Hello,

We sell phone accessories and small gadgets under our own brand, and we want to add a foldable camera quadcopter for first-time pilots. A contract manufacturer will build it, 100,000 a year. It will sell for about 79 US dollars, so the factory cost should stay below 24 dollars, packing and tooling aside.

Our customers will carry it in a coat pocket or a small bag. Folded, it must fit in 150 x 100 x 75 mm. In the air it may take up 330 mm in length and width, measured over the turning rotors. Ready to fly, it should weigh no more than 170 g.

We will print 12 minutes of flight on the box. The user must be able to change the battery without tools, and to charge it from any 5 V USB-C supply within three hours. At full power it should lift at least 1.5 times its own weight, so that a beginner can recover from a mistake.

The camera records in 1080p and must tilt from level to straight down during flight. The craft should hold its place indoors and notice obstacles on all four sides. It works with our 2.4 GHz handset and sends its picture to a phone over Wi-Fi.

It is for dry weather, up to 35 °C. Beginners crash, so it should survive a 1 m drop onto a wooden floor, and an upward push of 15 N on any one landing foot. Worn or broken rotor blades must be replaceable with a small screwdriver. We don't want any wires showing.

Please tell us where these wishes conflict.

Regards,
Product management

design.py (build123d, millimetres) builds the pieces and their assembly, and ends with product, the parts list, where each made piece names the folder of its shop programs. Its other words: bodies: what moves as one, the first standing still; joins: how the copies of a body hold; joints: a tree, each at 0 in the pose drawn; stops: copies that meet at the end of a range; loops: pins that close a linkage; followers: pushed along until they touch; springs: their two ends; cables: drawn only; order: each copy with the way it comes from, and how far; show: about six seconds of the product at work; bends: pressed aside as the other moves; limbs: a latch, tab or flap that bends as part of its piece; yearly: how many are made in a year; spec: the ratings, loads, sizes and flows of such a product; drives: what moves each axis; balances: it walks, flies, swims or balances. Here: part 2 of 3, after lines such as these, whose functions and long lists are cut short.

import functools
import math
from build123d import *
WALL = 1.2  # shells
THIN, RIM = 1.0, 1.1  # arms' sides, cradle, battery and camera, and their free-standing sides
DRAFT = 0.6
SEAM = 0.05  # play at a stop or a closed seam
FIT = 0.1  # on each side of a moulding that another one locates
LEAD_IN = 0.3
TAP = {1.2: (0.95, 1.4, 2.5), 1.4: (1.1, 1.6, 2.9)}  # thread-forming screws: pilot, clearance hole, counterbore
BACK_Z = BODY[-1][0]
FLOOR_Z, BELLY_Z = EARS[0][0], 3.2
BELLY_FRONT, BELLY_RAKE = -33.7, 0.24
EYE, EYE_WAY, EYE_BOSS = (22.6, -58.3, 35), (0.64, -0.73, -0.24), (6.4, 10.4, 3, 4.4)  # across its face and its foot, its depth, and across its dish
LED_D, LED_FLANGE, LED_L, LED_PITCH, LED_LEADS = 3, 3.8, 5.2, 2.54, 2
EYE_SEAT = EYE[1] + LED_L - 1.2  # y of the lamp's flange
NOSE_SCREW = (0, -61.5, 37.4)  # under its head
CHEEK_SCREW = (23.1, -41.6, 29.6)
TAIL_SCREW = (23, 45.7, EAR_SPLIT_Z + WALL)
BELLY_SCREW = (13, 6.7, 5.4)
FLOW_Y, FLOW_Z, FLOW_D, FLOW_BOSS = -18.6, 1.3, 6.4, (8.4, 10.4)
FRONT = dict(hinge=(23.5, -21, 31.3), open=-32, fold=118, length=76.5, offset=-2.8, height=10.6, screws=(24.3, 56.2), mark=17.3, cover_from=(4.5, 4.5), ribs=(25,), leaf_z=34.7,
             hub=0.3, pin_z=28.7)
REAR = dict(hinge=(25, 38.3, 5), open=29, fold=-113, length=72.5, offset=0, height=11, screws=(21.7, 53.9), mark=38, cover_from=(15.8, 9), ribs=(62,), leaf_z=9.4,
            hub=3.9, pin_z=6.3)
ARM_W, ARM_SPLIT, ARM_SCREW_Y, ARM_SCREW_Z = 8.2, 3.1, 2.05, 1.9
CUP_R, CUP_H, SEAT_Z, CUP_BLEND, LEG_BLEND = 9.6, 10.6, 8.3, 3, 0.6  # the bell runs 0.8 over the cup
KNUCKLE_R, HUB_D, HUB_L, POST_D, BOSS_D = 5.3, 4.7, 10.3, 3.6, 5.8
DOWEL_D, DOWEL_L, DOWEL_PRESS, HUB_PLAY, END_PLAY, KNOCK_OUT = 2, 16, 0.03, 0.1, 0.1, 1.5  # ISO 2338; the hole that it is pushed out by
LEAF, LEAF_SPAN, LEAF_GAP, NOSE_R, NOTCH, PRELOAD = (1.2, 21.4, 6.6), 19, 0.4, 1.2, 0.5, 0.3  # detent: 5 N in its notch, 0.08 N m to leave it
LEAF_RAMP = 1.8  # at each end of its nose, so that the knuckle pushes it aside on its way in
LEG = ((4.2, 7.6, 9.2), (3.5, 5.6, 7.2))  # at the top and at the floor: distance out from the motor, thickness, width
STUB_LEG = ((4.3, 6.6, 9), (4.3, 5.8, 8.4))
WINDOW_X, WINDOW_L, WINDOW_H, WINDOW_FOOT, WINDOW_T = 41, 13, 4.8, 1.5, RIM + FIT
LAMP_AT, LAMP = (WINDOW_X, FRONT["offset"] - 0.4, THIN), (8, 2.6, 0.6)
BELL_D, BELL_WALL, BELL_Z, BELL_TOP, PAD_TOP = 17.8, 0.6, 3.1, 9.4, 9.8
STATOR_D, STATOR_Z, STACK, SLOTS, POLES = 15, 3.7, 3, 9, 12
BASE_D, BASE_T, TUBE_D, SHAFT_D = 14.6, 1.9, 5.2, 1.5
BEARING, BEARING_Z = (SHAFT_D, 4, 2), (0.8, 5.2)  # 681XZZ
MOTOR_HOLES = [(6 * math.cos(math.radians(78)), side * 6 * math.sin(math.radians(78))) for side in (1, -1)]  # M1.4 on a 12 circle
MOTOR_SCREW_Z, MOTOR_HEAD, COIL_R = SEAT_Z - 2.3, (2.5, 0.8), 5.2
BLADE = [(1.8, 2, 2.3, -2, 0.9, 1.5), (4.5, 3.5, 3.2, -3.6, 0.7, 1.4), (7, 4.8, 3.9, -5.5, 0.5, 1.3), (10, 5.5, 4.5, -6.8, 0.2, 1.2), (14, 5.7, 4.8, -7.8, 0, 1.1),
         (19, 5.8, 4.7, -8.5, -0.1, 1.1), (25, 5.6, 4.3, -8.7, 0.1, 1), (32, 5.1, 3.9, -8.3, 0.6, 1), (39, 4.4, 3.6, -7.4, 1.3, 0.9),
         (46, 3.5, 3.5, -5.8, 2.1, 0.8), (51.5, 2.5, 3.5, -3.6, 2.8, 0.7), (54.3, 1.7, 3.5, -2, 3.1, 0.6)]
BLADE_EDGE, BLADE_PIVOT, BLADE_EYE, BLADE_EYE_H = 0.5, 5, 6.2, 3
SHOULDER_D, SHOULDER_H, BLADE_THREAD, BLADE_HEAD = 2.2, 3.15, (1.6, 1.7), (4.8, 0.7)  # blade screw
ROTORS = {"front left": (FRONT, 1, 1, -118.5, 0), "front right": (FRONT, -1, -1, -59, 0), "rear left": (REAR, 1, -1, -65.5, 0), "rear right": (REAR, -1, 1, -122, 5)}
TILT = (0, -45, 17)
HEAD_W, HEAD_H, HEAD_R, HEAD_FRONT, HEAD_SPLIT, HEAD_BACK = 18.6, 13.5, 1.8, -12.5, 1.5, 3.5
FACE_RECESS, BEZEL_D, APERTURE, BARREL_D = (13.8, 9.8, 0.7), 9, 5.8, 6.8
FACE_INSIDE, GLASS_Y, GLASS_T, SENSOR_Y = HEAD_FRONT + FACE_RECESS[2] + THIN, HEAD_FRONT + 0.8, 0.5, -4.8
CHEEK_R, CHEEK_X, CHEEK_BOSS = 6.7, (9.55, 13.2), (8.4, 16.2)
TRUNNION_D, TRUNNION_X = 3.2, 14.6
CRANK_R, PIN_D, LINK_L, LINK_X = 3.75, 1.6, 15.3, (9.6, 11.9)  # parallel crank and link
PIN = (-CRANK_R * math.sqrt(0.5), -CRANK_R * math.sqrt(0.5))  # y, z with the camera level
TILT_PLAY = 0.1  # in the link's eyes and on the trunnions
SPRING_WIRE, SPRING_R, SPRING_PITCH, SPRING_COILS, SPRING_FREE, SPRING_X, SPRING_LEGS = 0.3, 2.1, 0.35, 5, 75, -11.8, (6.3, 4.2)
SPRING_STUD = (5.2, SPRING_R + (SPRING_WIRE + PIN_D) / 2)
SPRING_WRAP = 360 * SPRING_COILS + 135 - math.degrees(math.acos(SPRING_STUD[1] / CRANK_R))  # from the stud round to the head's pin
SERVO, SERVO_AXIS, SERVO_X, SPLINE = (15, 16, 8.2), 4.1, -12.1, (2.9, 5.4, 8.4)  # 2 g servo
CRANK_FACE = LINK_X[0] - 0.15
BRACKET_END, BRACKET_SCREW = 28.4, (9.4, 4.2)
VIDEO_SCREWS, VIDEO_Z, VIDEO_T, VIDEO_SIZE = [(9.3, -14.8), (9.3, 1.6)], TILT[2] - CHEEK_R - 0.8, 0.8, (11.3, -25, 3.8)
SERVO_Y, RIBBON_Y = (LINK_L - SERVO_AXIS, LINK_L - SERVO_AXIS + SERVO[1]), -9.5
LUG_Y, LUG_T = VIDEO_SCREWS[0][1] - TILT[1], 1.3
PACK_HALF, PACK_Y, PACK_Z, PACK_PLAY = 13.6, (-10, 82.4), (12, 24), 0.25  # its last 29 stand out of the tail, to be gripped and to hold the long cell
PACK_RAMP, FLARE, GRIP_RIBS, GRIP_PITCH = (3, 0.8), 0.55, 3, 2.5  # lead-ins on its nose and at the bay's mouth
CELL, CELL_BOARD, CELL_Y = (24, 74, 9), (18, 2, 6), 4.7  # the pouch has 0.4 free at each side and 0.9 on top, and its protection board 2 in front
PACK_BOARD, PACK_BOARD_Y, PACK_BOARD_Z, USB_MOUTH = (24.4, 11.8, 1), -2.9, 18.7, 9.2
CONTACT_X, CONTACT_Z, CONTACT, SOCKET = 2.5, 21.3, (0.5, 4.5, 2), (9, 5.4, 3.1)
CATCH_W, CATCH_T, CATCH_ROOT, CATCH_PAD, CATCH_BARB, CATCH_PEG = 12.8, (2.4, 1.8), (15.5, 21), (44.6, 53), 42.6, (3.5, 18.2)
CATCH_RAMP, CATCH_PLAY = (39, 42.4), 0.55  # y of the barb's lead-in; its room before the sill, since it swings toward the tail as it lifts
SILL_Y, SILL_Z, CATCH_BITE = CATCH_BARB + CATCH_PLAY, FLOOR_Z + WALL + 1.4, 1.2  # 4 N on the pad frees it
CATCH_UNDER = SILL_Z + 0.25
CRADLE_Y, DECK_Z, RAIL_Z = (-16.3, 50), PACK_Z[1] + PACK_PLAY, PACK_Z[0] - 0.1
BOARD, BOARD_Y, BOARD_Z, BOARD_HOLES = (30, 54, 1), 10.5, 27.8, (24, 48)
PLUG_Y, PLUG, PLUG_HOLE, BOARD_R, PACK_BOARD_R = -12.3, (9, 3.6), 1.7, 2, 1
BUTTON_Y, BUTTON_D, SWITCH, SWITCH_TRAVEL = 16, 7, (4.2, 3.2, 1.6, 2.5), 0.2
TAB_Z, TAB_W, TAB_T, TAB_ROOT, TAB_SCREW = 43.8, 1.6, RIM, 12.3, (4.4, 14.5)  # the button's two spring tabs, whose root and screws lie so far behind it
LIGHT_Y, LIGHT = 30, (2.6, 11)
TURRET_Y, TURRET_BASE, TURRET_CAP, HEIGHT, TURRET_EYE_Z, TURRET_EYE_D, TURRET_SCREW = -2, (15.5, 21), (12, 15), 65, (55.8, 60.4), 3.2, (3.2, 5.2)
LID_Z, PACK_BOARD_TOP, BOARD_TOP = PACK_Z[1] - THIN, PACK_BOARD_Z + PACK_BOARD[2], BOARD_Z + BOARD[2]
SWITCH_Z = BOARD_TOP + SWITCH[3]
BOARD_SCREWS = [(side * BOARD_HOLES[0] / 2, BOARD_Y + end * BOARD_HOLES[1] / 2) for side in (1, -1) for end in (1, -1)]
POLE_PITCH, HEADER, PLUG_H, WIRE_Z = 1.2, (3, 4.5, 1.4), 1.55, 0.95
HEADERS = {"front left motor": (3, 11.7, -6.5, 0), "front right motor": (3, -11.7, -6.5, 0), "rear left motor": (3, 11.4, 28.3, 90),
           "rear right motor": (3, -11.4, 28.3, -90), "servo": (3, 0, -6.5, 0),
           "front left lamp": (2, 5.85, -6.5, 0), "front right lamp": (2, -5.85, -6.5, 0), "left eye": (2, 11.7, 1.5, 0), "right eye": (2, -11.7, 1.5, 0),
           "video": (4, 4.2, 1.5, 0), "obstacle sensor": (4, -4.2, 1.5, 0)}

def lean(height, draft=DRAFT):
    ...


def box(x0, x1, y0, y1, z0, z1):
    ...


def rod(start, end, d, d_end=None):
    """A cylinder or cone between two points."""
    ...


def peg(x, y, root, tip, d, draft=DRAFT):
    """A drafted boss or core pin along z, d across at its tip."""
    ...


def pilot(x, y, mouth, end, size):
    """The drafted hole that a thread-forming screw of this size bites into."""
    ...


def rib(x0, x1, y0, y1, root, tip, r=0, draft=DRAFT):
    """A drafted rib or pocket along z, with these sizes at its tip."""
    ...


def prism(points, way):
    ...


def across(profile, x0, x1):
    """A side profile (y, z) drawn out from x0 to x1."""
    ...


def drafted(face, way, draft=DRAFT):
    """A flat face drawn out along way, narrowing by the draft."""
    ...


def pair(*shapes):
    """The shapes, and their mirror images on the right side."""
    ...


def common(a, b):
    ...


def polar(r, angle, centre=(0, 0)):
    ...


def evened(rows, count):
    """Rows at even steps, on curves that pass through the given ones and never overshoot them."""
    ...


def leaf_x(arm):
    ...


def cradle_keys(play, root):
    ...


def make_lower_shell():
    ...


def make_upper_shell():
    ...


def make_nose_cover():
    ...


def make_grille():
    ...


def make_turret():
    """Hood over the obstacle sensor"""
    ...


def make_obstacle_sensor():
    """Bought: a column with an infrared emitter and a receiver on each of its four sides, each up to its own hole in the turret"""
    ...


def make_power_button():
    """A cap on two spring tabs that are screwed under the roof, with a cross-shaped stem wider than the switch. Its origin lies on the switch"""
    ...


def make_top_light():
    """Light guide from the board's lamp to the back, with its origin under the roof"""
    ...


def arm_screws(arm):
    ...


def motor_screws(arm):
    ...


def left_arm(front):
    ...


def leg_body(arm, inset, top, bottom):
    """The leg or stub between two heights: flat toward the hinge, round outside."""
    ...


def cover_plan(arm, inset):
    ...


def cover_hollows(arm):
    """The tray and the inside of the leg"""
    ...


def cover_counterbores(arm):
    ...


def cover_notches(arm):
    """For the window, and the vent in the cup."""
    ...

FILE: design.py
@functools.cache
def left_cover(front):
    arm = FRONT if front else REAR
    floor, side = -arm["hinge"][2], arm["offset"]
    out, thick, wide = (LEG if front else STUB_LEG)[1]
    sole = arm["length"] + out
    with BuildPart() as cover:
        add(drafted(cover_plan(arm, 0), (0, 0, -ARM_SPLIT)))
        fillet(cover.edges().group_by(Axis.Z)[0], 0.8)
        add(leg_body(arm, 0, 0.7, floor))
        fillet(cover.faces().filter_by(Plane.XY).sort_by(Axis.Z)[1].inner_wires()[0].edges(), LEG_BLEND)
        add(cover_hollows(arm), mode=Mode.SUBTRACT)
        add(rib(sole - thick / 2 + THIN, sole + thick / 2 - THIN - 0.3, side - wide / 2 + THIN, side + wide / 2 - THIN, floor, floor + 1.2, 0.8, 3),
            mode=Mode.SUBTRACT)  # hollow sole
        # pads for the arm's screws and posts under the motor
        add([rib(x - 2.2, x + 2.2, side - ARM_W / 2 + 0.5, side + ARM_W / 2 - 0.5, THIN / 2, ARM_SPLIT) for x in arm["screws"]])
        add([peg(x, y, THIN / 2, SEAT_Z - WALL, MOTOR_HEAD[0] + 2.15) for x, y in motor_screws(arm)])
        add(cover_counterbores(arm), mode=Mode.SUBTRACT)
        add([*(peg(x, y, 0, ARM_SPLIT, TAP[1.2][1], 0) for x, y in arm_screws(arm)), *(peg(x, y, 0, SEAT_Z, TAP[1.4][1] - 0.1, 0) for x, y in motor_screws(arm))],
            mode=Mode.SUBTRACT)
        add(peg(arm["mark"], side, THIN / 2, THIN + 0.3, 3))
        add(peg(arm["mark"], side, -1, 0.25, 1.6, 20), mode=Mode.SUBTRACT)  # dimple
        if front:
            add(cover_notches(arm), mode=Mode.SUBTRACT)
            add(rib(arm["length"] - 2.4, arm["length"] - 1.1, side - 3, side + 3, -1, THIN + 1, 0.4, 0), mode=Mode.SUBTRACT)  # air slot at the root of the leg
        else:
            x0, x1 = arm["cover_from"]
            half = ARM_W / 2 - THIN - 0.15  # tongue that closes the channel over the ear
            add(drafted(Face(Wire.make_polygon([(x, y, ARM_SPLIT) for x, y in ((KNUCKLE_R + 0.3, -half), (x0 - 0.4, -half),
                                                                               (x0 - 0.4, THIN - half), (x1 + 2.1, half), (KNUCKLE_R + 0.3, half))])), (0, 0, THIN)))
    return cover.part


def mirrored(shape):
    with BuildPart() as other:
        add(shape)
        mirror(about=Plane.XZ, mode=Mode.REPLACE)
    return other.part


def make_front_left_arm():
    return left_arm(True)


def make_front_right_arm():
    return mirrored(left_arm(True))


def make_rear_left_arm():
    return left_arm(False)


def make_rear_right_arm():
    return mirrored(left_arm(False))


def make_front_left_cover():
    return left_cover(True)


def make_front_right_cover():
    return mirrored(left_cover(True))


def make_rear_left_cover():
    return left_cover(False)


def make_rear_right_cover():
    return mirrored(left_cover(False))


def make_arm_window():
    """It wraps the arm's lower front edge; its origin lies on that edge, and a lip at each end keeps it in."""
    half = WINDOW_L / 2
    with BuildPart() as window:
        add(across([(0.05, 0.5), (0.2, 0.2), (0.5, 0), (WINDOW_FOOT, 0), (WINDOW_FOOT, THIN + 0.5), (WINDOW_T, THIN + 0.5),
                    (WINDOW_T, WINDOW_H), (0.05, WINDOW_H), (0, ARM_SPLIT)], -half, half))
        add(rib(-half - 1.2, half + 1.2, WINDOW_T, WINDOW_T + THIN, THIN + SEAM, WINDOW_H, 0, 0))
    return window.part


def make_arm_lamp():
    """Bought: a side-looking LED on a strip of board"""
    with BuildPart() as lamp:
        Box(*LAMP, align=(Align.CENTER, Align.CENTER, Align.MIN))
        Box(3.8, 1.2, 1.6, align=(Align.CENTER, Align.CENTER, Align.MIN))
    return lamp.part


def make_detent_leaf():
    """A leaf spring along y whose nose points to +x"""
    thick, length, high = LEAF
    nose = LEAF_GAP + thick / 2 + NOTCH + PRELOAD - NOSE_R
    with BuildPart() as leaf:
        with BuildSketch():
            with Locations((nose, 0)):
                Circle(NOSE_R)
            Rectangle(4, 4, align=(Align.MAX, Align.CENTER), mode=Mode.SUBTRACT)
            RectangleRounded(thick, length, 0.2)
        extrude(amount=high)
        tip = nose + NOSE_R + SEAM
        add([prism([(thick / 2, -2, z), (tip, -2, z), (tip, -2, z + way * LEAF_RAMP)], (0, 4, 0)) for z, way in ((0, 1), (high, -1))], mode=Mode.SUBTRACT)
    return leaf.part


def make_hinge_pin():
    with BuildPart() as pin:
        Cylinder(DOWEL_D / 2, DOWEL_L, align=(Align.CENTER, Align.CENTER, Align.MIN))
        chamfer(pin.edges().filter_by(GeomType.CIRCLE), DOWEL_D / 10)
    return pin.part


# ---------------------------------------------------------------- rotors

def make_motor_base():
    with BuildPart() as base:
        with BuildSketch():
            Circle(BASE_D / 2)
            with Locations(polar(BASE_D / 2, 180), polar(BASE_D / 2, 0)):
                Circle(3.4, mode=Mode.SUBTRACT)  # ways for the leads and the air
            with Locations(*MOTOR_HOLES):
                Circle(0.7, mode=Mode.SUBTRACT)
        extrude(amount=BASE_T)
        add(rod((0, 0, -THIN), (0, 0, BEARING_Z[1] + BEARING[2]), TUBE_D))
        add([rod((0, 0, -THIN), (0, 0, BEARING_Z[0] + BEARING[2]), BEARING[1]), rod((0, 0, BEARING_Z[1]), (0, 0, BELL_TOP), BEARING[1]),
             rod((0, 0, 0), (0, 0, BELL_TOP), BEARING[1] - 0.8)], mode=Mode.SUBTRACT)
    return base.part


def make_motor_stator():
    with BuildPart() as stator:
        with BuildSketch(Plane.XY.offset(STATOR_Z)):
            Circle(STATOR_D / 2)
            Circle(STATOR_D / 2 - 0.6, mode=Mode.SUBTRACT)
            with PolarLocations(STATOR_D / 2, SLOTS):
                Rectangle(2, 1.2, mode=Mode.SUBTRACT)
            with PolarLocations(STATOR_D / 3, SLOTS, 180):
                Rectangle(STATOR_D / 3 - 0.6, 1.2)
            Circle(TUBE_D / 2 + 0.9)
            Circle(TUBE_D / 2, mode=Mode.SUBTRACT)
        extrude(amount=STACK)
    return stator.part


def make_motor_winding():
    """Nine coils, each 12 turns of 0.3 wire, joined by the star point's ring."""
    with BuildPart() as winding:
        with Locations((0, 0, STATOR_Z + STACK / 2)), PolarLocations(COIL_R, SLOTS, 180):
            Box(2.8, 2.6, STACK + 1.6)
        fillet(winding.edges().filter_by(lambda edge: abs(edge.length - 2.8) < 0.01), 0.7)
        add(rod((0, 0, STATOR_Z - 0.6), (0, 0, STATOR_Z - 0.2), 8.4) - rod((0, 0, 0), (0, 0, BELL_TOP), 7))
        with Locations((0, 0, STATOR_Z + STACK / 2)), PolarLocations(COIL_R, SLOTS, 180):
            Box(2.8, 1.2, STACK, mode=Mode.SUBTRACT)
    return winding.part


def make_motor_bearing():
    bore, outer, width = BEARING
    with BuildPart() as bearing:
        Cylinder(outer / 2, width, align=(Align.CENTER, Align.CENTER, Align.MIN))
        Hole(bore / 2 + 0.02)
    return bearing.part


def make_motor_bell():
    """Bell, shaft and the clip under the lower bearing."""
    with BuildPart() as bell:
        add(rod((0, 0, BELL_Z), (0, 0, BELL_TOP), BELL_D))
        fillet(bell.edges().group_by(Axis.Z)[-1], 0.6)
        add(rod((0, 0, BELL_Z), (0, 0, BELL_TOP - 1.5), BELL_D - 2 * BELL_WALL), mode=Mode.SUBTRACT)
        with BuildSketch(Plane.XY.offset(BELL_TOP)):
            with Locations(*(Location(polar(5.9, turn), turn) for turn in (55, 90, 125, 235, 270, 305))):
                RectangleRounded(2.8, 2.2, 0.8)
        extrude(amount=-1.5, mode=Mode.SUBTRACT)
        add([rod((way * BLADE_PIVOT, 0, BELL_TOP), (way * BLADE_PIVOT, 0, PAD_TOP), 5) for way in (1, -1)])
        add([rod((way * BLADE_PIVOT, 0, BELL_TOP - 1.5), (way * BLADE_PIVOT, 0, PAD_TOP), BLADE_THREAD[0]) for way in (1, -1)], mode=Mode.SUBTRACT)
        add([rod((0, 0, -0.2), (0, 0, BELL_TOP - 1), SHAFT_D), rod((0, 0, BEARING_Z[0] - 0.45), (0, 0, BEARING_Z[0] - SEAM), 2.6),
             rod((0, 0, BEARING_Z[1] + BEARING[2] + SEAM), (0, 0, BELL_TOP - 1), 2.4)])
    return bell.part


def make_motor_magnets():
    with BuildPart() as magnets:
        with BuildSketch(Plane.XY.offset(STATOR_Z - 0.1)):
            Circle(BELL_D / 2 - BELL_WALL)
            Circle(STATOR_D / 2 + 0.2, mode=Mode.SUBTRACT)
            with PolarLocations(STATOR_D / 2, POLES):
                Rectangle(1, 0.6, mode=Mode.SUBTRACT)
        extrude(amount=STACK + 0.2)
    return magnets.part


def blade_stations():
    """Along the blade: its leading edge, the middle of its camber line and its trailing edge, and its thickness."""
    return [(Vector(x, y0, z0), Vector(x, (y0 + y1) / 2, (z0 + z1) / 2 + 0.045 * (y0 - y1)), Vector(x, y1, z1), thick) for x, y0, z0, y1, z1, thick in evened(BLADE, 24)]


@functools.cache
def make_blade_a():
    """For the rotors that turn anticlockwise, seen from above."""
    up, sections = Vector(0, 0, 1), []
    for lead, middle, trail, thick in blade_stations():
        faces = [Edge.make_bezier(lead + up * way * BLADE_EDGE / 2, middle * 2 - (lead + trail) / 2 + up * way * (thick - BLADE_EDGE / 2), trail + up * way * BLADE_EDGE / 2)
                 for way in (1, -1)]
        sections.append(Wire([faces[0], Edge.make_line(faces[0] @ 1, faces[1] @ 1), faces[1], Edge.make_line(faces[1] @ 0, faces[0] @ 0)]))
    with BuildPart() as blade:
        add(Solid.make_loft(sections))
        Cylinder(BLADE_EYE / 2, BLADE_EYE_H, align=(Align.CENTER, Align.CENTER, Align.MIN))
        Hole(SHOULDER_D / 2 + 0.1)
    return blade.part


def make_blade_b():
    return mirrored(make_blade_a())


def make_blade_screw():
    """Bought; its origin lies on the shoulder that seats on the bell."""
    with BuildPart() as screw:
        add([rod((0, 0, -BLADE_THREAD[1]), (0, 0, 0), BLADE_THREAD[0]), rod((0, 0, 0), (0, 0, SHOULDER_H), SHOULDER_D),
             rod((0, 0, SHOULDER_H), (0, 0, SHOULDER_H + BLADE_HEAD[1]), BLADE_HEAD[0])])
        fillet(screw.edges().group_by(Axis.Z)[-1], 0.4)
        with Locations((0, 0, SHOULDER_H + BLADE_HEAD[1])), PolarLocations(0, 2, angular_range=180):
            Box(1.9, 0.45, 1.2, mode=Mode.SUBTRACT)
    return screw.part


# ---------------------------------------------------------------- camera

def head_body(inset, front, back):
    """The camera head's case between two planes, drafted toward the lens."""
    levels = []
    for y in (front, back):
        less = inset + lean(HEAD_SPLIT - y)
        face = Face.make_rect(HEAD_W - 2 * less, HEAD_H - 2 * less, Plane.XZ.offset(-y))
        levels.append(face.fillet_2d(max(HEAD_R - less, 0.3), face.vertices()).outer_wire())
    return Solid.make_loft(levels, ruled=True)


@functools.cache
def make_camera_case():
    with BuildPart() as case:
        add(head_body(0, HEAD_FRONT, HEAD_SPLIT))
        fillet(case.edges().group_by(Axis.Y)[0], 0.7)
        add(head_body(THIN, FACE_INSIDE, HEAD_SPLIT), mode=Mode.SUBTRACT)
        with BuildSketch(Plane.XZ.offset(-HEAD_FRONT)):
            RectangleRounded(*FACE_RECESS[:2], 1.2)
            Circle(BEZEL_D / 2 + THIN, mode=Mode.SUBTRACT)
        extrude(amount=-FACE_RECESS[2], mode=Mode.SUBTRACT)
        add(rod((0, HEAD_FRONT, 0), (0, FACE_INSIDE, 0), BEZEL_D + 0.1), mode=Mode.SUBTRACT)
        # trunnions, and the pins for the link and the spring
        add(pair(rod((HEAD_W / 2 - 0.5, 0, 0), (TRUNNION_X, 0, 0), TRUNNION_D, TRUNNION_D - 0.06)))
        add(pair(rod((HEAD_W / 2 - 0.5, *PIN), (LINK_X[1] - 0.1, *PIN), PIN_D)))
        chamfer([edge for edge in case.edges().filter_by(GeomType.CIRCLE) if abs(edge.center().X) > TRUNNION_X - 0.1], 0.3)
    return case.part


def make_camera_back():
    with BuildPart() as back:
        with BuildSketch(Plane.XZ.offset(-HEAD_SPLIT)):
            RectangleRounded(HEAD_W, HEAD_H, HEAD_R)
        extrude(amount=HEAD_SPLIT - HEAD_BACK)
        fillet(back.edges().group_by(Axis.Y)[-1], 1.1)
        # locating lip, and the slot for the ribbon
        add(head_body(THIN + FIT, HEAD_SPLIT - 1.2, HEAD_SPLIT) - head_body(THIN + WALL + FIT, HEAD_SPLIT - 1.2, HEAD_SPLIT))
        Box(5, 10, 1.2, mode=Mode.SUBTRACT)
        add(box(-3.6, 3.6, HEAD_SPLIT + THIN, HEAD_BACK, -HEAD_H / 2, 0.6 - HEAD_H / 2), mode=Mode.SUBTRACT)  # nail notch
    return back.part


def make_lens_bezel():
    with BuildPart() as bezel:
        add([rod((0, HEAD_FRONT - 0.1, 0), (0, FACE_INSIDE, 0), BEZEL_D), rod((0, FACE_INSIDE, 0), (0, FACE_INSIDE + THIN, 0), BEZEL_D + 1.2)])
        add([rod((0, HEAD_FRONT - 0.1, 0), (0, GLASS_Y, 0), APERTURE + 1, APERTURE), rod((0, GLASS_Y, 0), (0, FACE_INSIDE + THIN, 0), BARREL_D + 0.1)], mode=Mode.SUBTRACT)
    return bezel.part


def make_lens_window():
    with BuildPart() as window:
        add(rod((0, GLASS_Y, 0), (0, GLASS_Y + GLASS_T, 0), BARREL_D))
    return window.part


def make_camera_module():
    """Bought: lens barrel, holder and sensor board"""
    with BuildPart() as camera:
        add([rod((0, GLASS_Y + GLASS_T + 0.2, 0), (0, FACE_INSIDE + THIN, 0), BARREL_D), box(-4.2, 4.2, FACE_INSIDE + THIN, SENSOR_Y - 0.8, -4.2, 4.2),
             box(-6, 6, SENSOR_Y - 0.8, SENSOR_Y, -4.5, 4.5)])
    return camera.part


def belly_face(z):
    """Where the belly's raked front lies at this height, in the camera's own coordinates."""
    return BELLY_FRONT - BELLY_RAKE * (z + TILT[2] - BELLY_Z) - TILT[1]


def cheek_body(inset, x0, x1):
    """The left cheek and the side plate behind it, from its open side x0 outward."""
    r = CHEEK_R - inset
    with BuildSketch(Plane.YZ.offset(x0)) as plan:
        with BuildLine():
            Polyline((0, r), (BRACKET_END - inset, r), (BRACKET_END - inset, -r), (0, -r))
            ThreePointArc((0, -r), (-r, 0), (0, r))
        make_face()
    return drafted(plan.sketch.face(), (x1 - x0, 0, 0))


def cheek_hollows():
    """The room for the link, and the trunnion's bearing with its lead-in"""
    return [cheek_body(RIM, CHEEK_X[0], -SERVO_X), rod((CHEEK_X[0], 0, 0), (TRUNNION_X + 0.15, 0, 0), TRUNNION_D + TILT_PLAY),
            rod((-SERVO_X, 0, 0), (LEAD_IN - SERVO_X, 0, 0), TRUNNION_D + TILT_PLAY + 2 * LEAD_IN, TRUNNION_D + TILT_PLAY)]


def bare_cheek():
    inner, outer = CHEEK_X
    with BuildPart() as cheek:
        add(cheek_body(0, inner, outer))
        fillet(cheek.edges().group_by(Axis.X)[-1], 0.9)
        add(rod((outer - 0.5, 0, 0), (CHEEK_BOSS[1], 0, 0), CHEEK_BOSS[0] + 0.2, CHEEK_BOSS[0]))
        fillet(cheek.edges().group_by(Axis.X)[-1], 0.6)
        add(cheek_hollows(), mode=Mode.SUBTRACT)
    return cheek.part


@functools.cache
def make_camera_bracket():
    """The right cheek, with the front wall, the floor and the servo's pocket."""
    inner, half = CHEEK_X[0], SERVO[2] / 2
    floor, top = -CHEEK_R, CHEEK_R
    wall = [(belly_face(floor), floor), (LUG_Y + 2.1, floor), (LUG_Y + 2.1, floor + 1.3), (belly_face(floor + 1.3) + 1.35, floor + 1.3),
            (belly_face(top) + 1.35, top), (belly_face(top), top)]
    profile = Face(Wire.make_polygon([(-inner, y, z) for y, z in wall]))
    with BuildPart() as bracket:
        add(bare_cheek().mirror(Plane.YZ))
        add([drafted(profile, (2 * inner, 0, 0), 0.55), rod((SERVO_X - 0.3, *BRACKET_SCREW), (inner, *BRACKET_SCREW), 3.3, 2.85)])
        add(common(drafted(profile, (SERVO_X - 0.3 + inner, 0, 0), -DRAFT), box(-20, 0, 0, BRACKET_END - 0.3, floor + 0.3, top - 0.3)))
        # lugs for the two screws, flat below
        add(box(-CHEEK_X[1] + 1.2, CHEEK_X[1] - 1.6, BRACKET_END + 0.1, LUG_Y + 2.1, floor,
                floor + 1.3) + box(-CHEEK_X[1] + 1.2, -inner, BRACKET_END - 0.5, LUG_Y, floor, floor + 1.3))
        add([rod((way * VIDEO_SCREWS[0][0], LUG_Y, floor), (way * VIDEO_SCREWS[0][0], LUG_Y, floor + 2), TAP[1.4][1]) for way in (1, -1)], mode=Mode.SUBTRACT)
        add(rod((SERVO_X - 0.3, *SPRING_STUD), (-inner - 0.2, *SPRING_STUD), PIN_D))
        # ribs that locate the servo, which is cemented to the cheek
        add([box(SERVO_X - 0.3, -inner, y - 0.5, y + 0.5, way * half, way * (top - 0.5)) for y in (SERVO_Y[0] + 3, SERVO_Y[1] - 3) for way in (1, -1)])
        add(box(SERVO_X - 0.3, -inner, belly_face(-1.5) + 0.5, SERVO_Y[0], -2.1, -1.1))
        add(rod((inner, *BRACKET_SCREW), (inner - 5, *BRACKET_SCREW), TAP[1.2][0] + 0.05, TAP[1.2][0] - 0.05), mode=Mode.SUBTRACT)
        add(Solid.make_loft([Face.make_rect(8, w, Plane((x, belly_face(0), 0), x_dir=(0, 1, 0), z_dir=(1, 0, 0))).outer_wire() for x, w in ((-3, 1.1), (inner, 1.35))],
                            ruled=True), mode=Mode.SUBTRACT)  # slot for the ribbon
    return bracket.part


@functools.cache
def make_camera_cheek():
    """The left cheek, which shuts in the link and holds the servo down."""
    inner, outer = CHEEK_X
    with BuildPart() as cheek:
        add(bare_cheek())
        add(rod((0.3 - SERVO_X, *BRACKET_SCREW), (inner, *BRACKET_SCREW), 4.6, 4.5))
        add(rod((0.3 - SERVO_X, SERVO_Y[1] - 3, 0), (SERVO_X + SERVO[0] + SEAM, SERVO_Y[1] - 3, 0), 2.3, 2))
        add([rod((inner + WALL, *BRACKET_SCREW), (outer, *BRACKET_SCREW), TAP[1.2][2]), rod((inner, *BRACKET_SCREW), (outer, *BRACKET_SCREW), TAP[1.2][1])], mode=Mode.SUBTRACT)
    return cheek.part


def make_servo_case():
    """Bought; its origin lies on the output's axis"""
    deep, long, thick = SERVO
    with BuildPart() as servo:
        add(box(SERVO_X, SERVO_X + deep, -SERVO_AXIS, long - SERVO_AXIS, -thick / 2, thick / 2))
        add(rod((SERVO_X + deep, 0, 0), (SPLINE[1], 0, 0), thick - 1))
        add(rod((SPLINE[1] - 3, 0, 0), (SPLINE[1], 0, 0), SPLINE[0] + 0.1), mode=Mode.SUBTRACT)
    return servo.part


def make_servo_output():
    with BuildPart() as output:
        add(rod((SPLINE[1] - 2.95, 0, 0), (SPLINE[2], 0, 0), SPLINE[0]))
        add(box(SPLINE[1] + 0.4, SPLINE[2], 1, 2, -2, 2), mode=Mode.SUBTRACT)
        add(rod((SPLINE[2], 0, 0), (SPLINE[2] - 4.6, 0, 0), TAP[1.2][0]), mode=Mode.SUBTRACT)
    return output.part


def make_tilt_crank():
    """It is screwed onto the servo's flatted output and carries the link's pin"""
    with BuildPart() as crank:
        add(rod((SPLINE[1] + 0.5, 0, 0), (CRANK_FACE, 0, 0), SPLINE[0] + 2))
        with BuildSketch(Plane.YZ.offset(CRANK_FACE)):
            with Locations((PIN[0] / 2, PIN[1] / 2)):
                SlotCenterToCenter(CRANK_R, 2.6, rotation=45)
        extrude(amount=-1.3)
        add(rod((CRANK_FACE, *PIN), (LINK_X[1] - 0.1, *PIN), PIN_D))
        add(rod((SPLINE[1], 0, 0), (SPLINE[2], 0, 0), SPLINE[0] + 2 * SEAM) - box(0, 20, 1 + SEAM, 2, -2, 2), mode=Mode.SUBTRACT)
        add(rod((SPLINE[2], 0, 0), (CRANK_FACE, 0, 0), TAP[1.2][1]), mode=Mode.SUBTRACT)
    return crank.part


def make_tilt_link():
    """Its origin lies on the camera's pin"""
    with BuildPart() as link:
        with BuildSketch(Plane.YZ.offset(LINK_X[0])):
            with Locations((LINK_L / 2, 0)):
                Rectangle(LINK_L, 1.6)
            with Locations((0, 0), (LINK_L, 0)):
                Circle(1.65)
                Circle((PIN_D + TILT_PLAY) / 2, mode=Mode.SUBTRACT)
        extrude(amount=LINK_X[1] - LINK_X[0])
    return link.part


def spring_legs():
    """Root and tip of the leg on the bracket's stud, and of the one on the head's pin."""
    x, leaves = SPRING_X + SPRING_PITCH * SPRING_WRAP / 360, polar(SPRING_R, 90 + SPRING_WRAP)
    return ((SPRING_X, 0, SPRING_R), (SPRING_X, SPRING_LEGS[0], SPRING_R)), ((x, *leaves), (x, *polar(SPRING_LEGS[1], 180 + SPRING_WRAP, leaves)))


def make_tilt_spring():
    """Its origin lies on the tilt axis."""
    fixed, moving = spring_legs()
    with BuildPart() as spring:
        with BuildSketch(Plane.YZ.offset(SPRING_X - SPRING_WIRE / 2 - 0.01)):
            Circle(SPRING_R + SPRING_WIRE / 2 + 0.01)
            Circle(SPRING_R - SPRING_WIRE / 2 - 0.01, mode=Mode.SUBTRACT)
        extrude(amount=moving[0][0] - SPRING_X + SPRING_WIRE + 0.02)
        add([rod(*leg, SPRING_WIRE) for leg in (fixed, moving)])
    return spring.part


def make_video_module():
    """Bought: Wi-Fi video board with its shield and the flow camera under it"""
    half, front, back = VIDEO_SIZE
    with BuildPart() as video:
        add(box(-half, half, front, back, VIDEO_Z, VIDEO_Z + VIDEO_T))
        add([box(-7, 7, -12.5, 1.5, VIDEO_Z - 2.4, VIDEO_Z), box(-4, 4, FLOW_Y - 4, FLOW_Y + 4, BELLY_Z + 2.2, VIDEO_Z),
             rod((0, FLOW_Y, FLOW_Z + 0.9), (0, FLOW_Y, VIDEO_Z), FLOW_D - 0.3)])
        add([box(-3.5, 3.5, RIBBON_Y, RIBBON_Y + 3, VIDEO_Z, VIDEO_Z + VIDEO_T + 1.1)])  # socket for the camera's ribbon
        add(pair(*(rod((x, y, VIDEO_Z), (x, y, VIDEO_Z + 2), TAP[1.4][1]) for x, y in VIDEO_SCREWS)), mode=Mode.SUBTRACT)
    return video.part

# ---------------------------------------------------------------- battery, cradle and boards, all


def pack_body(inset, top, bottom):
    less = inset + lean(LID_Z - bottom)
    body = rib(less - PACK_HALF, PACK_HALF - less, PACK_Y[0] + less, PACK_Y[1] - less, top, bottom, 1.5 - inset)
    return body.split(Plane((0, PACK_Y[0] + PACK_RAMP[0], bottom), z_dir=(0, PACK_RAMP[1], PACK_RAMP[0])), Keep.TOP)


def pack_mouths():
    """For the contacts, and for a USB-C plug."""
    return [rib(-SOCKET[0] / 2 + 0.3, SOCKET[0] / 2 - 0.3, PACK_Y[0] - 0.4, PACK_Y[0] + 1.3, LID_Z + 1, PACK_BOARD_TOP),
            rib(PACK_HALF - 1.3, PACK_HALF + 0.4, PACK_BOARD_Y - USB_MOUTH / 2, PACK_BOARD_Y + USB_MOUTH / 2, LID_Z + 1, PACK_BOARD_TOP - 0.1)]


@functools.cache
def make_battery_case():
    back = PACK_BOARD_Y + PACK_BOARD[1] / 2
    with BuildPart() as case:
        add(pack_body(0, LID_Z, PACK_Z[0]))
        add(pack_body(RIM, LID_Z, PACK_Z[0] + RIM), mode=Mode.SUBTRACT)
        add([rib(x - 0.5, x + 0.5, PACK_Y[1] - 0.5, PACK_Y[1] + 0.4, LID_Z, PACK_Z[0] + 2) for x in (-7.5, -5, -2.5, 0, 2.5, 5, 7.5)])  # grip ribs
        add(pair(*(rib(PACK_HALF - 0.5, PACK_HALF + 0.5, y - 0.5, y + 0.5, LID_Z, PACK_Z[0] + 2) for y in (PACK_Y[1] - GRIP_PITCH * (k + 1) for k in range(GRIP_RIBS)))))
        add(pair(rib(8, 8 + RIM, PACK_Y[0] + 0.5, CELL_Y - 2, PACK_Z[0] + THIN, PACK_BOARD_Z)))  # ledges for the board
        add(pair(rib(PACK_BOARD[0] / 2 - 1.5, PACK_HALF - 0.5, back + FIT, back + FIT + THIN, PACK_Z[0] + 0.5, PACK_BOARD_TOP)))  # its stops, beside the cell's own board
        add(pack_mouths(), mode=Mode.SUBTRACT)
        add(pair(peg(*CATCH_PEG, PACK_Z[0], PACK_Z[0] + RIM, 1.9, 0)), mode=Mode.SUBTRACT)
    return case.part


def make_battery_lid():
    with BuildPart() as lid:
        add(rib(-PACK_HALF, PACK_HALF, *PACK_Y, LID_Z, PACK_Z[1], 1.5, 0))
        chamfer(lid.edges().group_by(Axis.Z)[-1], 0.4)
        # lips that locate it, and posts that hold the board down
        add(pair(rib(PACK_HALF - RIM - THIN, PACK_HALF - RIM - FIT, 6, PACK_Y[1] - 5, LID_Z, LID_Z - 0.6, 0, 0)))
        add([rib(-8, 8, PACK_Y[1] - RIM - THIN, PACK_Y[1] - RIM - FIT, LID_Z, LID_Z - 0.6, 0, 0),
             peg(-PACK_HALF + RIM + 1.1, PACK_Y[0] + RIM + 1.1, LID_Z, PACK_BOARD_Z + PACK_BOARD[2], 1.6),
             peg(0, PACK_BOARD_Y + 4.6, LID_Z, PACK_BOARD_Z + PACK_BOARD[2], 1.6)])
    return lid.part


def catch_pocket():
    return rib(1.2 - CATCH_W / 2, CATCH_W / 2 - 1.2, CATCH_PAD[0] + 1.2, CATCH_PAD[1] - 1.2, CATCH_UNDER + 2, FLOOR_Z + 1.3, 1)


def make_battery_catch():
    """A tongue under the pack; the thumb lifts its ribbed pad, and its barb clears the sill."""
    (root, free), (ramp, crest), (pad, end), under = CATCH_ROOT, CATCH_RAMP, CATCH_PAD, CATCH_UNDER
    side = [(root, PACK_Z[0]), (root, PACK_Z[0] - CATCH_T[0]), (free, PACK_Z[0] - CATCH_T[0]), (ramp, under),
            (crest, SILL_Z - CATCH_BITE), (CATCH_BARB, SILL_Z - CATCH_BITE), (CATCH_BARB + 0.03, under),
            (end, under), (end, under + THIN), (ramp, under + CATCH_T[1]), (free, PACK_Z[0])]
    with BuildPart() as catch:
        add(across(side, -CATCH_W / 2 + 0.3, CATCH_W / 2 - 0.3))
        add(rib(-CATCH_W / 2, CATCH_W / 2, pad, end, under + THIN, FLOOR_Z + 0.1, 2.2))
        fillet(catch.edges().group_by(Axis.Z)[0], 0.5)
        add(catch_pocket(), mode=Mode.SUBTRACT)
        add([rib(-4.3, 4.3, y - 0.3, y + 0.3, FLOOR_Z + 0.2, FLOOR_Z - 0.25, 0.2, 15) for y in (pad + 2.2, pad + 4.2, pad + 6.2)])
        add(pair(peg(*CATCH_PEG, PACK_Z[0], PACK_Z[0] + THIN - 0.1, 1.8, 0)))
    return catch.part


def make_cell():
    """Bought: the pouch, and its protection board under tape at the front."""
    with BuildPart() as cell:
        with Locations((0, CELL_BOARD[1], 0)):
            Box(*CELL, align=(Align.CENTER, Align.MIN, Align.MIN))
        fillet(cell.edges().filter_by(Axis.Y), 2)
        with Locations((0, 0, 0.6)):
            Box(*CELL_BOARD, align=(Align.CENTER, Align.MIN, Align.MIN))
    return cell.part


def make_pack_board():
    with BuildPart() as board:
        with BuildSketch():
            RectangleRounded(*PACK_BOARD[:2], PACK_BOARD_R)
        extrude(amount=PACK_BOARD[2])
    return board.part


def make_battery_socket():
    """Bought; its origin lies on the board, under its mouth."""
    w, deep, high = SOCKET
    with BuildPart() as socket:
        add(box(-w / 2, w / 2, 0, deep, 0, high))
        with Locations((0, 0, CONTACT_Z - PACK_BOARD_Z - PACK_BOARD[2])), GridLocations(2 * CONTACT_X, 1, 2, 1):
            Box(CONTACT[0] + 0.06, 2 * (deep - 1), CONTACT[2] + 0.3, mode=Mode.SUBTRACT)
    return socket.part


def make_battery_plug():
    """Bought; it hangs from the main board by two legs, and its blades point to the tail."""
    (w, deep), drop = PLUG, CONTACT_Z - BOARD_Z
    with BuildPart() as plug:
        add(box(-w / 2, w / 2, -deep / 2, deep / 2, drop - 1.8, 0))
        add(pair(box(CONTACT_X - CONTACT[0] / 2, CONTACT_X + CONTACT[0] / 2, 0, deep / 2 + CONTACT[1], drop - CONTACT[2] / 2, drop + CONTACT[2] / 2),
                 rod((CONTACT_X, 0, 0), (CONTACT_X, 0, BOARD[2] + 0.8), 1.5)))
    return plug.part


def cradle_body(inset, bottom):
    half = PACK_HALF + PACK_PLAY + THIN - inset
    return rib(-half, half, CRADLE_Y[0] - 5 * inset, CRADLE_Y[1] + 5 * inset, bottom, DECK_Z + THIN - inset)


def cradle_mouth(bottom):
    """The flare that takes the pack's nose."""
    half, sections = PACK_HALF + PACK_PLAY, []
    for y, grow in ((CRADLE_Y[1] - PACK_RAMP[0], -FIT), (CRADLE_Y[1] + 0.2, FLARE)):
        side = [(half + grow, DECK_Z + grow), (half + grow + lean(DECK_Z - bottom), bottom)]
        sections.append(Wire.make_polygon([(x, y, z) for x, z in side] + [(-x, y, z) for x, z in side[::-1]]))
    return Solid.make_loft(sections, ruled=True)


def cradle_column(bottom):
    """The way from the roof down to a foot."""
    bx, by, _ = BELLY_SCREW
    return rib(bx - 2.2, PACK_HALF + PACK_PLAY + lean(DECK_Z - bottom), by - 2.6, by + 2.6, DECK_Z + 2, bottom)


@functools.cache
def make_cradle():
    """Roof and sides of the battery's bay; it carries the main board."""
    (bx, by, bz), wall, foot = BELLY_SCREW, PACK_HALF + PACK_PLAY, RAIL_Z - THIN
    with BuildPart() as cradle:
        add(cradle_body(0, foot))
        add(cradle_body(THIN, foot), mode=Mode.SUBTRACT)
        add([cradle_mouth(foot - 1), *cradle_keys(SEAM, foot - 1)], mode=Mode.SUBTRACT)
        add(pair(rib(7, wall + 0.4, PACK_Y[0] - WALL, PACK_Y[0] - 0.15, DECK_Z + 0.5, PACK_Z[0] + 4)))  # stops for the pack
        add([peg(x, y, DECK_Z + 0.5, BOARD_Z, 3.2) for x, y in BOARD_SCREWS])
        add(peg(0, BUTTON_Y, DECK_Z + 0.5, BOARD_Z, 2))  # bears the board under the switch
        add([pilot(x, y, BOARD_Z, DECK_Z, 1.4) for x, y in BOARD_SCREWS], mode=Mode.SUBTRACT)
        # two feet under the pack, with a window over each for the mould
        add(pair(rib(wall + 0.5, wall + THIN + 0.35, by - 3.6, by + 3.6, foot, DECK_Z + THIN)))
        add(pair(cradle_column(foot)), mode=Mode.SUBTRACT)
        add(pair(box(bx - 1.9, wall + 0.5, by - 2, by + 2, foot, RAIL_Z), peg(bx, by, foot, bz + WALL, 2.9)))
        add(pair(pilot(bx, by, bz + WALL, RAIL_Z, 1.2)), mode=Mode.SUBTRACT)
        add(rib(-PLUG[0] / 2 - 0.2, PLUG[0] / 2 + 0.2, PLUG_Y - PLUG[1] / 2 - 0.1, PLUG_Y + PLUG[1] / 2 + CONTACT[1] + 0.4, DECK_Z + 2, DECK_Z - 1, 0, 0), mode=Mode.SUBTRACT)
    return cradle.part


def make_main_board():
    with BuildPart() as board:
        with BuildSketch():
            RectangleRounded(*BOARD[:2], BOARD_R)
            with GridLocations(*BOARD_HOLES, 2, 2):
                Circle(TAP[1.4][1] / 2, mode=Mode.SUBTRACT)
            with Locations((0, PLUG_Y - BOARD_Y)), GridLocations(2 * CONTACT_X, 1, 2, 1):
                Circle(PLUG_HOLE / 2, mode=Mode.SUBTRACT)
        extrude(amount=BOARD[2])
    return board.part


def plug_plan(poles, grow):
    """A plug's outline, with the key at one corner."""
    half, deep = (poles - 1) * POLE_PITCH / 2 + 0.9 + grow, HEADER[1] / 2
    return [(-half, -deep), (half, -deep), (half, deep - 1.3 + grow), (half - 0.7, deep - 0.6 + grow), (-half, deep - 0.6 + grow)]


def make_header(poles):
    """Bought; it takes its plug from above, and the wires leave toward -y."""
    with BuildPart() as header:
        Box(HEADER[0] + (poles - 1) * POLE_PITCH, *HEADER[1:], align=(Align.CENTER, Align.CENTER, Align.MIN))
        with BuildSketch(Plane.XY.offset(0.3)):
            Polygon(*plug_plan(poles, 0.02), align=None)
        extrude(amount=PLUG_H, mode=Mode.SUBTRACT)
    return header.part


def make_wire_plug(poles):
    with BuildPart() as plug:
        with BuildSketch(Plane.XY.offset(0.3)):
            Polygon(*plug_plan(poles, 0), align=None)
        extrude(amount=PLUG_H - 0.3)
    return plug.part


def make_switch_body():
    with BuildPart() as body:
        Box(*SWITCH[:3], align=(Align.CENTER, Align.CENTER, Align.MIN))
        add(rod((0, 0, 0.8 - SWITCH_TRAVEL), (0, 0, SWITCH[2]), 2.1), mode=Mode.SUBTRACT)
    return body.part


def make_switch_plunger():
    with BuildPart() as plunger:
        add(rod((0, 0, 0.8), (0, 0, SWITCH[3]), 2))
    return plunger.part


def make_eye_lamp():
    """3 mm LED with its leads cut short; its flange stands on z = 0."""
    with BuildPart() as lamp:
        add(rod((0, 0, 0), (0, 0, LED_L), LED_D))
        fillet(lamp.edges().group_by(Axis.Z)[-1], LED_D / 2 - 0.05)
        add([rod((0, 0, 0), (0, 0, 1), LED_FLANGE), *pair(box(LED_PITCH / 2 - 0.25, LED_PITCH / 2 + 0.25, -0.25, 0.25, -LED_LEADS, 0))])
    return lamp.part


@functools.cache
def screw(d, length, head, high, point):
    """A cross-recessed pan-head screw: the origin lies under the head, and the shank points to -z."""
    with BuildPart() as part:
        add(rod((0, 0, 0), (0, 0, high), head))
        fillet(part.edges().group_by(Axis.Z)[-1], 0.45 * high)
        add([rod((0, 0, 0), (0, 0, point - length), d), rod((0, 0, point - length), (0, 0, -length), d, max(d - 1.4 * point, 0.3))])
        with Locations((0, 0, high)), PolarLocations(0, 2, angular_range=180):
            Box(0.55 * head, 0.25 * d, high, mode=Mode.SUBTRACT)
    return part.part


def make_tapping_screw(d, length):
    return screw(d, length, round(1.9 * d, 1), round(0.8 * d, 1), 0.8 * d)


def make_motor_screw():
    return screw(1.4, 4, *MOTOR_HEAD, 0.15)  # M1.4 x 4, JCIS 10-70 type 3


# ---------------------------------------------------------------- places

def arm_place(arm, side):
    x, y, z = arm["hinge"]
    return Location((side * x, y, z), (0, 0, 90 - side * (90 - arm["open"])))


def on_arm(arm, side, x, y, z, turn=(0, 0, 0)):
    """A place given on the left arm, taken to that side."""
    return arm_place(arm, side) * Location((x, side * y, z), turn)


def motor_place(arm, side, z=0):
    return on_arm(arm, side, arm["length"], arm["offset"], SEAT_Z + z)


def bell_place(rotor):
    arm, side, _, turn, _ = rotor
    return Location(motor_place(arm, side).position, (0, 0, turn))


def blade_places(rotor):
    _, _, hand, _, swung = rotor
    return [bell_place(rotor) * Location((0, 0, 0), (0, 0, turn)) * Location((BLADE_PIVOT, 0, PAD_TOP), (0, 0, swing)) for turn, swing in ((0, 0), (180, hand * swung))]


def header_places(poles):
    return [Location((x, y, BOARD_TOP), (0, 0, turn)) for count, x, y, turn in HEADERS.values() if count == poles]


UPWARD = (180, 0, 0)  # a screw that is driven from below
ARMS = [(FRONT, 1), (FRONT, -1), (REAR, 1), (REAR, -1)]
CAMERA, SERVO_AT = Location(TILT), Location((0, TILT[1] + LINK_L, TILT[2]))

if __name__ == "__main__":
    window, lamp, leaf, pin, eye = make_arm_window(), make_arm_lamp(), make_detent_leaf(), make_hinge_pin(), make_eye_lamp()
    base, stator, winding, bearing, bell, magnets = make_motor_base(), make_motor_stator(), make_motor_winding(), make_motor_bearing(), make_motor_bell(), make_motor_magnets()
    blade_a, blade_b, blade_screw, motor_screw = make_blade_a(), make_blade_b(), make_blade_screw(), make_motor_screw()
    small_screw, board_screw, shell_screw = make_tapping_screw(1.2, 5), make_tapping_screw(1.4, 4), make_tapping_screw(1.4, 7)
    assembly = Compound(children=[
        Location() * make_lower_shell(),  # Lower shell-1
        Location() * make_upper_shell(),  # Upper shell-1
        Location() * make_nose_cover(),  # Nose cover-1
        Location() * make_grille(),  # Grille-1
        *[Location((side * EYE[0], EYE_SEAT + 1, EYE[2]), (90, 0, 0)) * eye for side in (1, -1)],  # Eye lamp
        Location((0, TURRET_Y, BACK_Z)) * make_turret(),  # Turret-1
        Location((0, TURRET_Y, BACK_Z)) * make_obstacle_sensor(),  # Obstacle sensor-1
        Location((0, BUTTON_Y, SWITCH_Z)) * make_power_button(),  # Power button-1
        Location((0, LIGHT_Y, BACK_Z - WALL)) * make_top_light(),  # Top light-1
        Location() * make_cradle(),  # Cradle-1
        Location((0, BOARD_Y, BOARD_Z)) * make_main_board(),  # Main board-1
        Location((0, BUTTON_Y, BOARD_TOP)) * make_switch_body(),  # Switch body-1
        Location((0, BUTTON_Y, BOARD_TOP)) * make_switch_plunger(),  # Switch plunger-1
        Location((0, PLUG_Y, BOARD_Z)) * make_battery_plug(),  # Battery plug-1
        *[place * make_header(2) for place in header_places(2)],  # Two-pole header
        *[place * make_wire_plug(2) for place in header_places(2)],  # Two-pole plug
        *[place * make_header(3) for place in header_places(3)],  # Three-pole header
        *[place * make_wire_plug(3) for place in header_places(3)],  # Three-pole plug
        *[place * make_header(4) for place in header_places(4)],  # Four-pole header
        *[place * make_wire_plug(4) for place in header_places(4)],  # Four-pole plug
        Location() * make_video_module(),  # Video module-1
        arm_place(FRONT, 1) * make_front_left_arm(),  # Front left arm-1
        arm_place(FRONT, -1) * make_front_right_arm(),  # Front right arm-1
        arm_place(REAR, 1) * make_rear_left_arm(),  # Rear left arm-1
        arm_place(REAR, -1) * make_rear_right_arm(),  # Rear right arm-1
        arm_place(FRONT, 1) * make_front_left_cover(),  # Front left cover-1
        arm_place(FRONT, -1) * make_front_right_cover(),  # Front right cover-1
        arm_place(REAR, 1) * make_rear_left_cover(),  # Rear left cover-1
        arm_place(REAR, -1) * make_rear_right_cover(),  # Rear right cover-1
        *[on_arm(FRONT, side, WINDOW_X, FRONT["offset"] - ARM_W / 2, 0, (0, 0, 90 - 90 * side)) * window for side in (1, -1)],  # Arm window
        *[on_arm(FRONT, side, *LAMP_AT) * lamp for side in (1, -1)],  # Arm lamp
        *[Location((side * leaf_x(arm), arm["hinge"][1], arm["leaf_z"]), (0, 0, 90 - 90 * side)) * leaf for arm, side in ARMS],  # Detent leaf
        *[Location((side * arm["hinge"][0], arm["hinge"][1], arm["pin_z"])) * pin for arm, side in ARMS],  # Hinge pin
        *[motor_place(*arm) * base for arm in ARMS],  # Motor base
        *[motor_place(*arm) * stator for arm in ARMS],  # Motor stator
        *[motor_place(*arm) * winding for arm in ARMS],  # Motor winding
        *[motor_place(*arm, z) * bearing for arm in ARMS for z in BEARING_Z],  # Motor bearing
        *[bell_place(rotor) * bell for rotor in ROTORS.values()],  # Motor bell
        *[bell_place(rotor) * magnets for rotor in ROTORS.values()],  # Motor magnets
        *[place * blade_a for rotor in ROTORS.values() if rotor[2] > 0 for place in blade_places(rotor)],  # Blade A
        *[place * blade_b for rotor in ROTORS.values() if rotor[2] < 0 for place in blade_places(rotor)],  # Blade B
        *[place * blade_screw for rotor in ROTORS.values() for place in blade_places(rotor)],  # Blade screw
        CAMERA * make_camera_bracket(),  # Camera bracket-1
        CAMERA * make_camera_cheek(),  # Camera cheek-1
        CAMERA * make_camera_case(),  # Camera case-1
        CAMERA * make_camera_back(),  # Camera back-1
        CAMERA * make_lens_bezel(),  # Lens bezel-1
        CAMERA * make_lens_window(),  # Lens window-1
        CAMERA * make_camera_module(),  # Camera module-1
        CAMERA * Location((0, *PIN)) * make_tilt_link(),  # Tilt link-1
        CAMERA * make_tilt_spring(),  # Tilt spring-1
        SERVO_AT * make_servo_case(),  # Servo case-1
        SERVO_AT * make_servo_output(),  # Servo output-1
        SERVO_AT * make_tilt_crank(),  # Tilt crank-1
        Location() * make_battery_case(),  # Battery case-1
        Location() * make_battery_lid(),  # Battery lid-1
        Location() * make_battery_catch(),  # Battery catch-1
        Location((0, CELL_Y, PACK_Z[0] + RIM)) * make_cell(),  # Cell-1
        Location((0, PACK_BOARD_Y, PACK_BOARD_Z)) * make_pack_board(),  # Pack board-1
        Location((0, PACK_BOARD_Y - PACK_BOARD[1] / 2, PACK_BOARD_TOP)) * make_battery_socket(),  # Battery socket-1
        *[on_arm(arm, side, x, y, MOTOR_SCREW_Z, UPWARD) * motor_screw for arm, side in ARMS for x, y in motor_screws(arm)],  # Motor screw
        *[on_arm(arm, side, x, y, ARM_SCREW_Z, UPWARD) * small_screw for arm, side in ARMS for x, y in arm_screws(arm)],  # Small screw
        *[Location((side * BELLY_SCREW[0], *BELLY_SCREW[1:]), UPWARD) * small_screw for side in (1, -1)],  # Small screw
        *[place * small_screw for place in (Location(NOSE_SCREW, UPWARD), CAMERA * Location((CHEEK_X[0] + WALL, *BRACKET_SCREW), (0, 90, 0)))],  # Small screw
        *[SERVO_AT * Location((CRANK_FACE, 0, 0), (0, 90, 0)) * small_screw],  # Small screw
        *[Location((x, y, BOARD_TOP)) * board_screw for x, y in BOARD_SCREWS],  # Board screw
        *[Location((side * VIDEO_SCREWS[1][0], VIDEO_SCREWS[1][1], VIDEO_Z + VIDEO_T)) * board_screw for side in (1, -1)],  # Board screw
        *[Location((way * TURRET_SCREW[0], TURRET_Y + way * TURRET_SCREW[1], BACK_Z - WALL), UPWARD) * board_screw for way in (1, -1)],  # Board screw
        *[Location((side * TAB_SCREW[0], BUTTON_Y + TAB_SCREW[1], TAB_Z), UPWARD) * board_screw for side in (1, -1)],  # Board screw
        *[Location((side * VIDEO_SCREWS[0][0], VIDEO_SCREWS[0][1], VIDEO_Z + VIDEO_T + LUG_T)) * shell_screw for side in (1, -1)],  # Shell screw
        *[Location((side * CHEEK_SCREW[0], *CHEEK_SCREW[1:]), UPWARD) * shell_screw for side in (1, -1)],  # Shell screw
        *[Location((side * TAIL_SCREW[0], *TAIL_SCREW[1:])) * shell_screw for side in (1, -1)],  # Shell screw
    ])


def copies(piece, first, count=1):
    return [f"{piece}-{first + k}" for k in range(count)]


def made(material, finish, *names, **more):
    return {name: {"folder": name.lower().replace(" ", "_"), "material": material, "finish": finish, **more} for name in names}


def bought(name, material, finish, grams, **more):
    return {"bought": name, "material": material, "finish": finish, "grams": grams, **more}


def tapped(d, pitch, places, start, end):
    return [{"male": False, "d": d, "pitch": pitch, "from": [x, y, start], "to": [x, y, end]} for x, y in places]


def threaded(d, pitch, length):
    return [{"male": True, "d": d, "pitch": pitch, "from": [0, 0, 0], "to": [0, 0, -length]}]


GREY, DARK, BLACK, PALE = "#58595b plastic", "#414244 plastic", "#232325 plastic", "#b4b5b7 plastic"
MOTOR = "brushless outrunner motor 1503, 4500 KV, 3.7 V, 3 A, 0.22 ohm, magnets N35H, shaft 1.5"
SERVO_UNIT = "micro servo 2 g, 3.7 V, plastic gears, 0.02 N m, case without ears"
SWITCH_UNIT = "tactile switch 4.2 x 3.2 x 2.5, surface mount, 1.6 N"
POLE_WORDS = {2: "Two", 3: "Three", 4: "Four"}
CONNECTORS = [(f"{word}-pole header-{n}", f"{word}-pole plug-{n}") for poles, word in POLE_WORDS.items() for n in range(1, len(header_places(poles)) + 1)]
pieces = {
    **made("ABS", GREY, "Lower shell", "Upper shell", "Nose cover", "Turret"),
    **made("ABS", DARK, "Grille", "Power button", "Cradle", "Battery case", "Battery lid"),
    **made("ABS", GREY, "Camera bracket", "Camera cheek"),
    **made("PA6-GF30", BLACK, *(f"{name.capitalize()} {part}" for name in ROTORS for part in ("arm", "cover"))),
    **made("ABS", BLACK, "Lens bezel"),
    **made("ABS", PALE, "Camera case", "Camera back", "Battery catch"),
    **made("PA6", BLACK, "Blade A", "Blade B"),
    **made("acrylic", "#3a3670 plastic", "Arm window"),
    **made("acrylic", "clear", "Top light"),
    **made("PA6", "white plastic", "Tilt crank"),
    **made("acetal (POM)", "white plastic", "Tilt link"),
    **made("acetal (POM)", "black plastic", "Detent leaf", flexible=True),
    **made("spring steel", "steel", "Tilt spring"),
    **made("FR4", "green plastic", "Main board", "Pack board"),
    "Motor base": bought(MOTOR, "aluminium", "black anodised", 0.8, threads=tapped(1.4, 0.3, MOTOR_HOLES, 0, BASE_T)),
    "Motor stator": bought(MOTOR, "silicon steel", "steel", 1.7),
    "Motor winding": bought(MOTOR, "copper", "copper", 1.6),
    "Motor bearing": bought(MOTOR, "bearing steel", "steel", 0.12),
    "Motor bell": bought(MOTOR, "steel", "chrome", 3.2, threads=tapped(BLADE_THREAD[0], 0.35, [(BLADE_PIVOT, 0), (-BLADE_PIVOT, 0)], PAD_TOP, BELL_TOP - 1.5)),
    "Motor magnets": bought(MOTOR, "neodymium", "nickel", 0.8),
    "Servo case": bought(SERVO_UNIT, "PA6", "black plastic", 1.9),
    "Servo output": bought(SERVO_UNIT, "acetal", "white plastic", 0.1),
    "Switch body": bought(SWITCH_UNIT, "PA6", "steel", 0.04),
    "Switch plunger": bought(SWITCH_UNIT, "acetal", "black plastic", 0.01),
    "Camera module": bought("camera module 1080p, 70 deg lens, 3.3 V 0.3 W, with ribbon", "plastic and glass", "black plastic", 0.9),
    "Lens window": bought("coated glass window 6.8 x 0.5", "glass", "#2f7f78 plastic", 0.05),
    "Video module": bought("Wi-Fi video and optical flow module, 3.7 V 1 W", "FR4", "black plastic", 3),
    "Obstacle sensor": bought("infrared obstacle sensor module, four emitters and four receivers, 3.7 V 0.1 W", "FR4", "black plastic", 0.8),
    "Eye lamp": bought("LED 3 mm, white, 3 V 10 mA", "epoxy", "clear", 0.1),
    "Arm lamp": bought("LED strip 8 x 2.6, blue, 3 V 10 mA, with leads", "FR4", "white plastic", 0.05),
    "Cell": bought("lithium polymer pouch cell 902474, 3.7 V, 1330 mAh, 25C, with protection board (20 A trip, over- and under-voltage) and thermistor",
                   "foil pouch, lithium polymer", "silver foil", 29.5),
    "Battery plug": bought("blade battery connector, 2 poles, 15 A, plug", "PA6 and brass", "black plastic", 0.6),
    "Battery socket": bought("blade battery connector, 2 poles, 15 A, socket for boards", "PA6 and phosphor bronze", "black plastic", 0.4),
    **{f"{word}-pole {part}": bought(f"wire-to-board connector 1.2 mm, {poles} poles, 3 A, header and keyed plug", "LCP and tinned brass", finish, 0.02 * poles)
       for poles, word in POLE_WORDS.items() for part, finish in (("header", "black plastic"), ("plug", "white plastic"))},
    "Blade screw": bought("propeller shoulder screw M1.6, shoulder 2.2 x 3.15, with thread-locking patch", "steel",
                          "blackened steel", 0.2, threads=threaded(BLADE_THREAD[0], 0.35, BLADE_THREAD[1])),
    "Motor screw": bought("pan-head screw M1.4 x 4, JCIS 10-70 type 3, with thread-locking patch", "steel", "blackened steel", 0.06, threads=threaded(1.4, 0.3, 4)),
    "Hinge pin": {"bought": "ISO2338 2x16", "finish": "steel"},
    "Small screw": {"bought": "TAPPING 1.2x5", "finish": "blackened steel"},
    "Board screw": {"bought": "TAPPING 1.4x4", "finish": "zinc steel"},
    "Shell screw": {"bought": "TAPPING 1.4x7", "finish": "blackened steel"},
}

X, Y, Z = [1, 0, 0], [0, 1, 0], [0, 0, 1]
LEFT, AHEAD, BELOW = [-1, 0, 0], [0, -1, 0], [0, 0, -1]
HEAD = ["Camera case-1", "Camera back-1", "Lens bezel-1", "Lens window-1", "Camera module-1"]
PACK = ["Battery case-1", "Battery lid-1", "Battery catch-1", "Cell-1", "Pack board-1", "Battery socket-1"]
bodies = {"frame": ["Lower shell-1"], "camera": HEAD, "crank": ["Servo output-1", "Tilt crank-1", "Small screw-21"], "link": ["Tilt link-1"],
          "battery": PACK, "plunger": ["Switch plunger-1"]}
joins = [["Grille-1", "Nose cover-1", "glue"], ["Eye lamp-1", "Nose cover-1", "glue"], ["Eye lamp-2", "Nose cover-1", "glue"], ["Top light-1", "Upper shell-1", "glue"],
         ["Obstacle sensor-1", "Upper shell-1", "glue"], ["Switch body-1", "Main board-1", "solder"], ["Battery plug-1", "Main board-1", "solder"],
         ["Lens window-1", "Lens bezel-1", "glue"], ["Camera module-1", "Lens bezel-1", "glue"],
         ["Lens bezel-1", "Camera case-1", "glue"], ["Camera back-1", "Camera case-1", "glue"],
         ["Cell-1", "Battery case-1", "glue"], ["Battery socket-1", "Pack board-1", "solder"],
         ["Battery lid-1", "Battery case-1", "weld"], ["Battery catch-1", "Battery case-1", "weld"],
         ["Servo case-1", "Camera bracket-1", "glue"], *([pin, "Lower shell-1", "press"] for pin in copies("Hinge pin", 1, 4)),
         ["Arm lamp-1", "Front left cover-1", "glue"], ["Arm lamp-2", "Front right cover-1", "glue"],
         *([header, "Main board-1", "solder"] for header, plug in CONNECTORS)]
joints, stops, drives, bends, arm_groups, stowed, blades_used = [], [], [], [], [], {}, {1: 0, -1: 0}
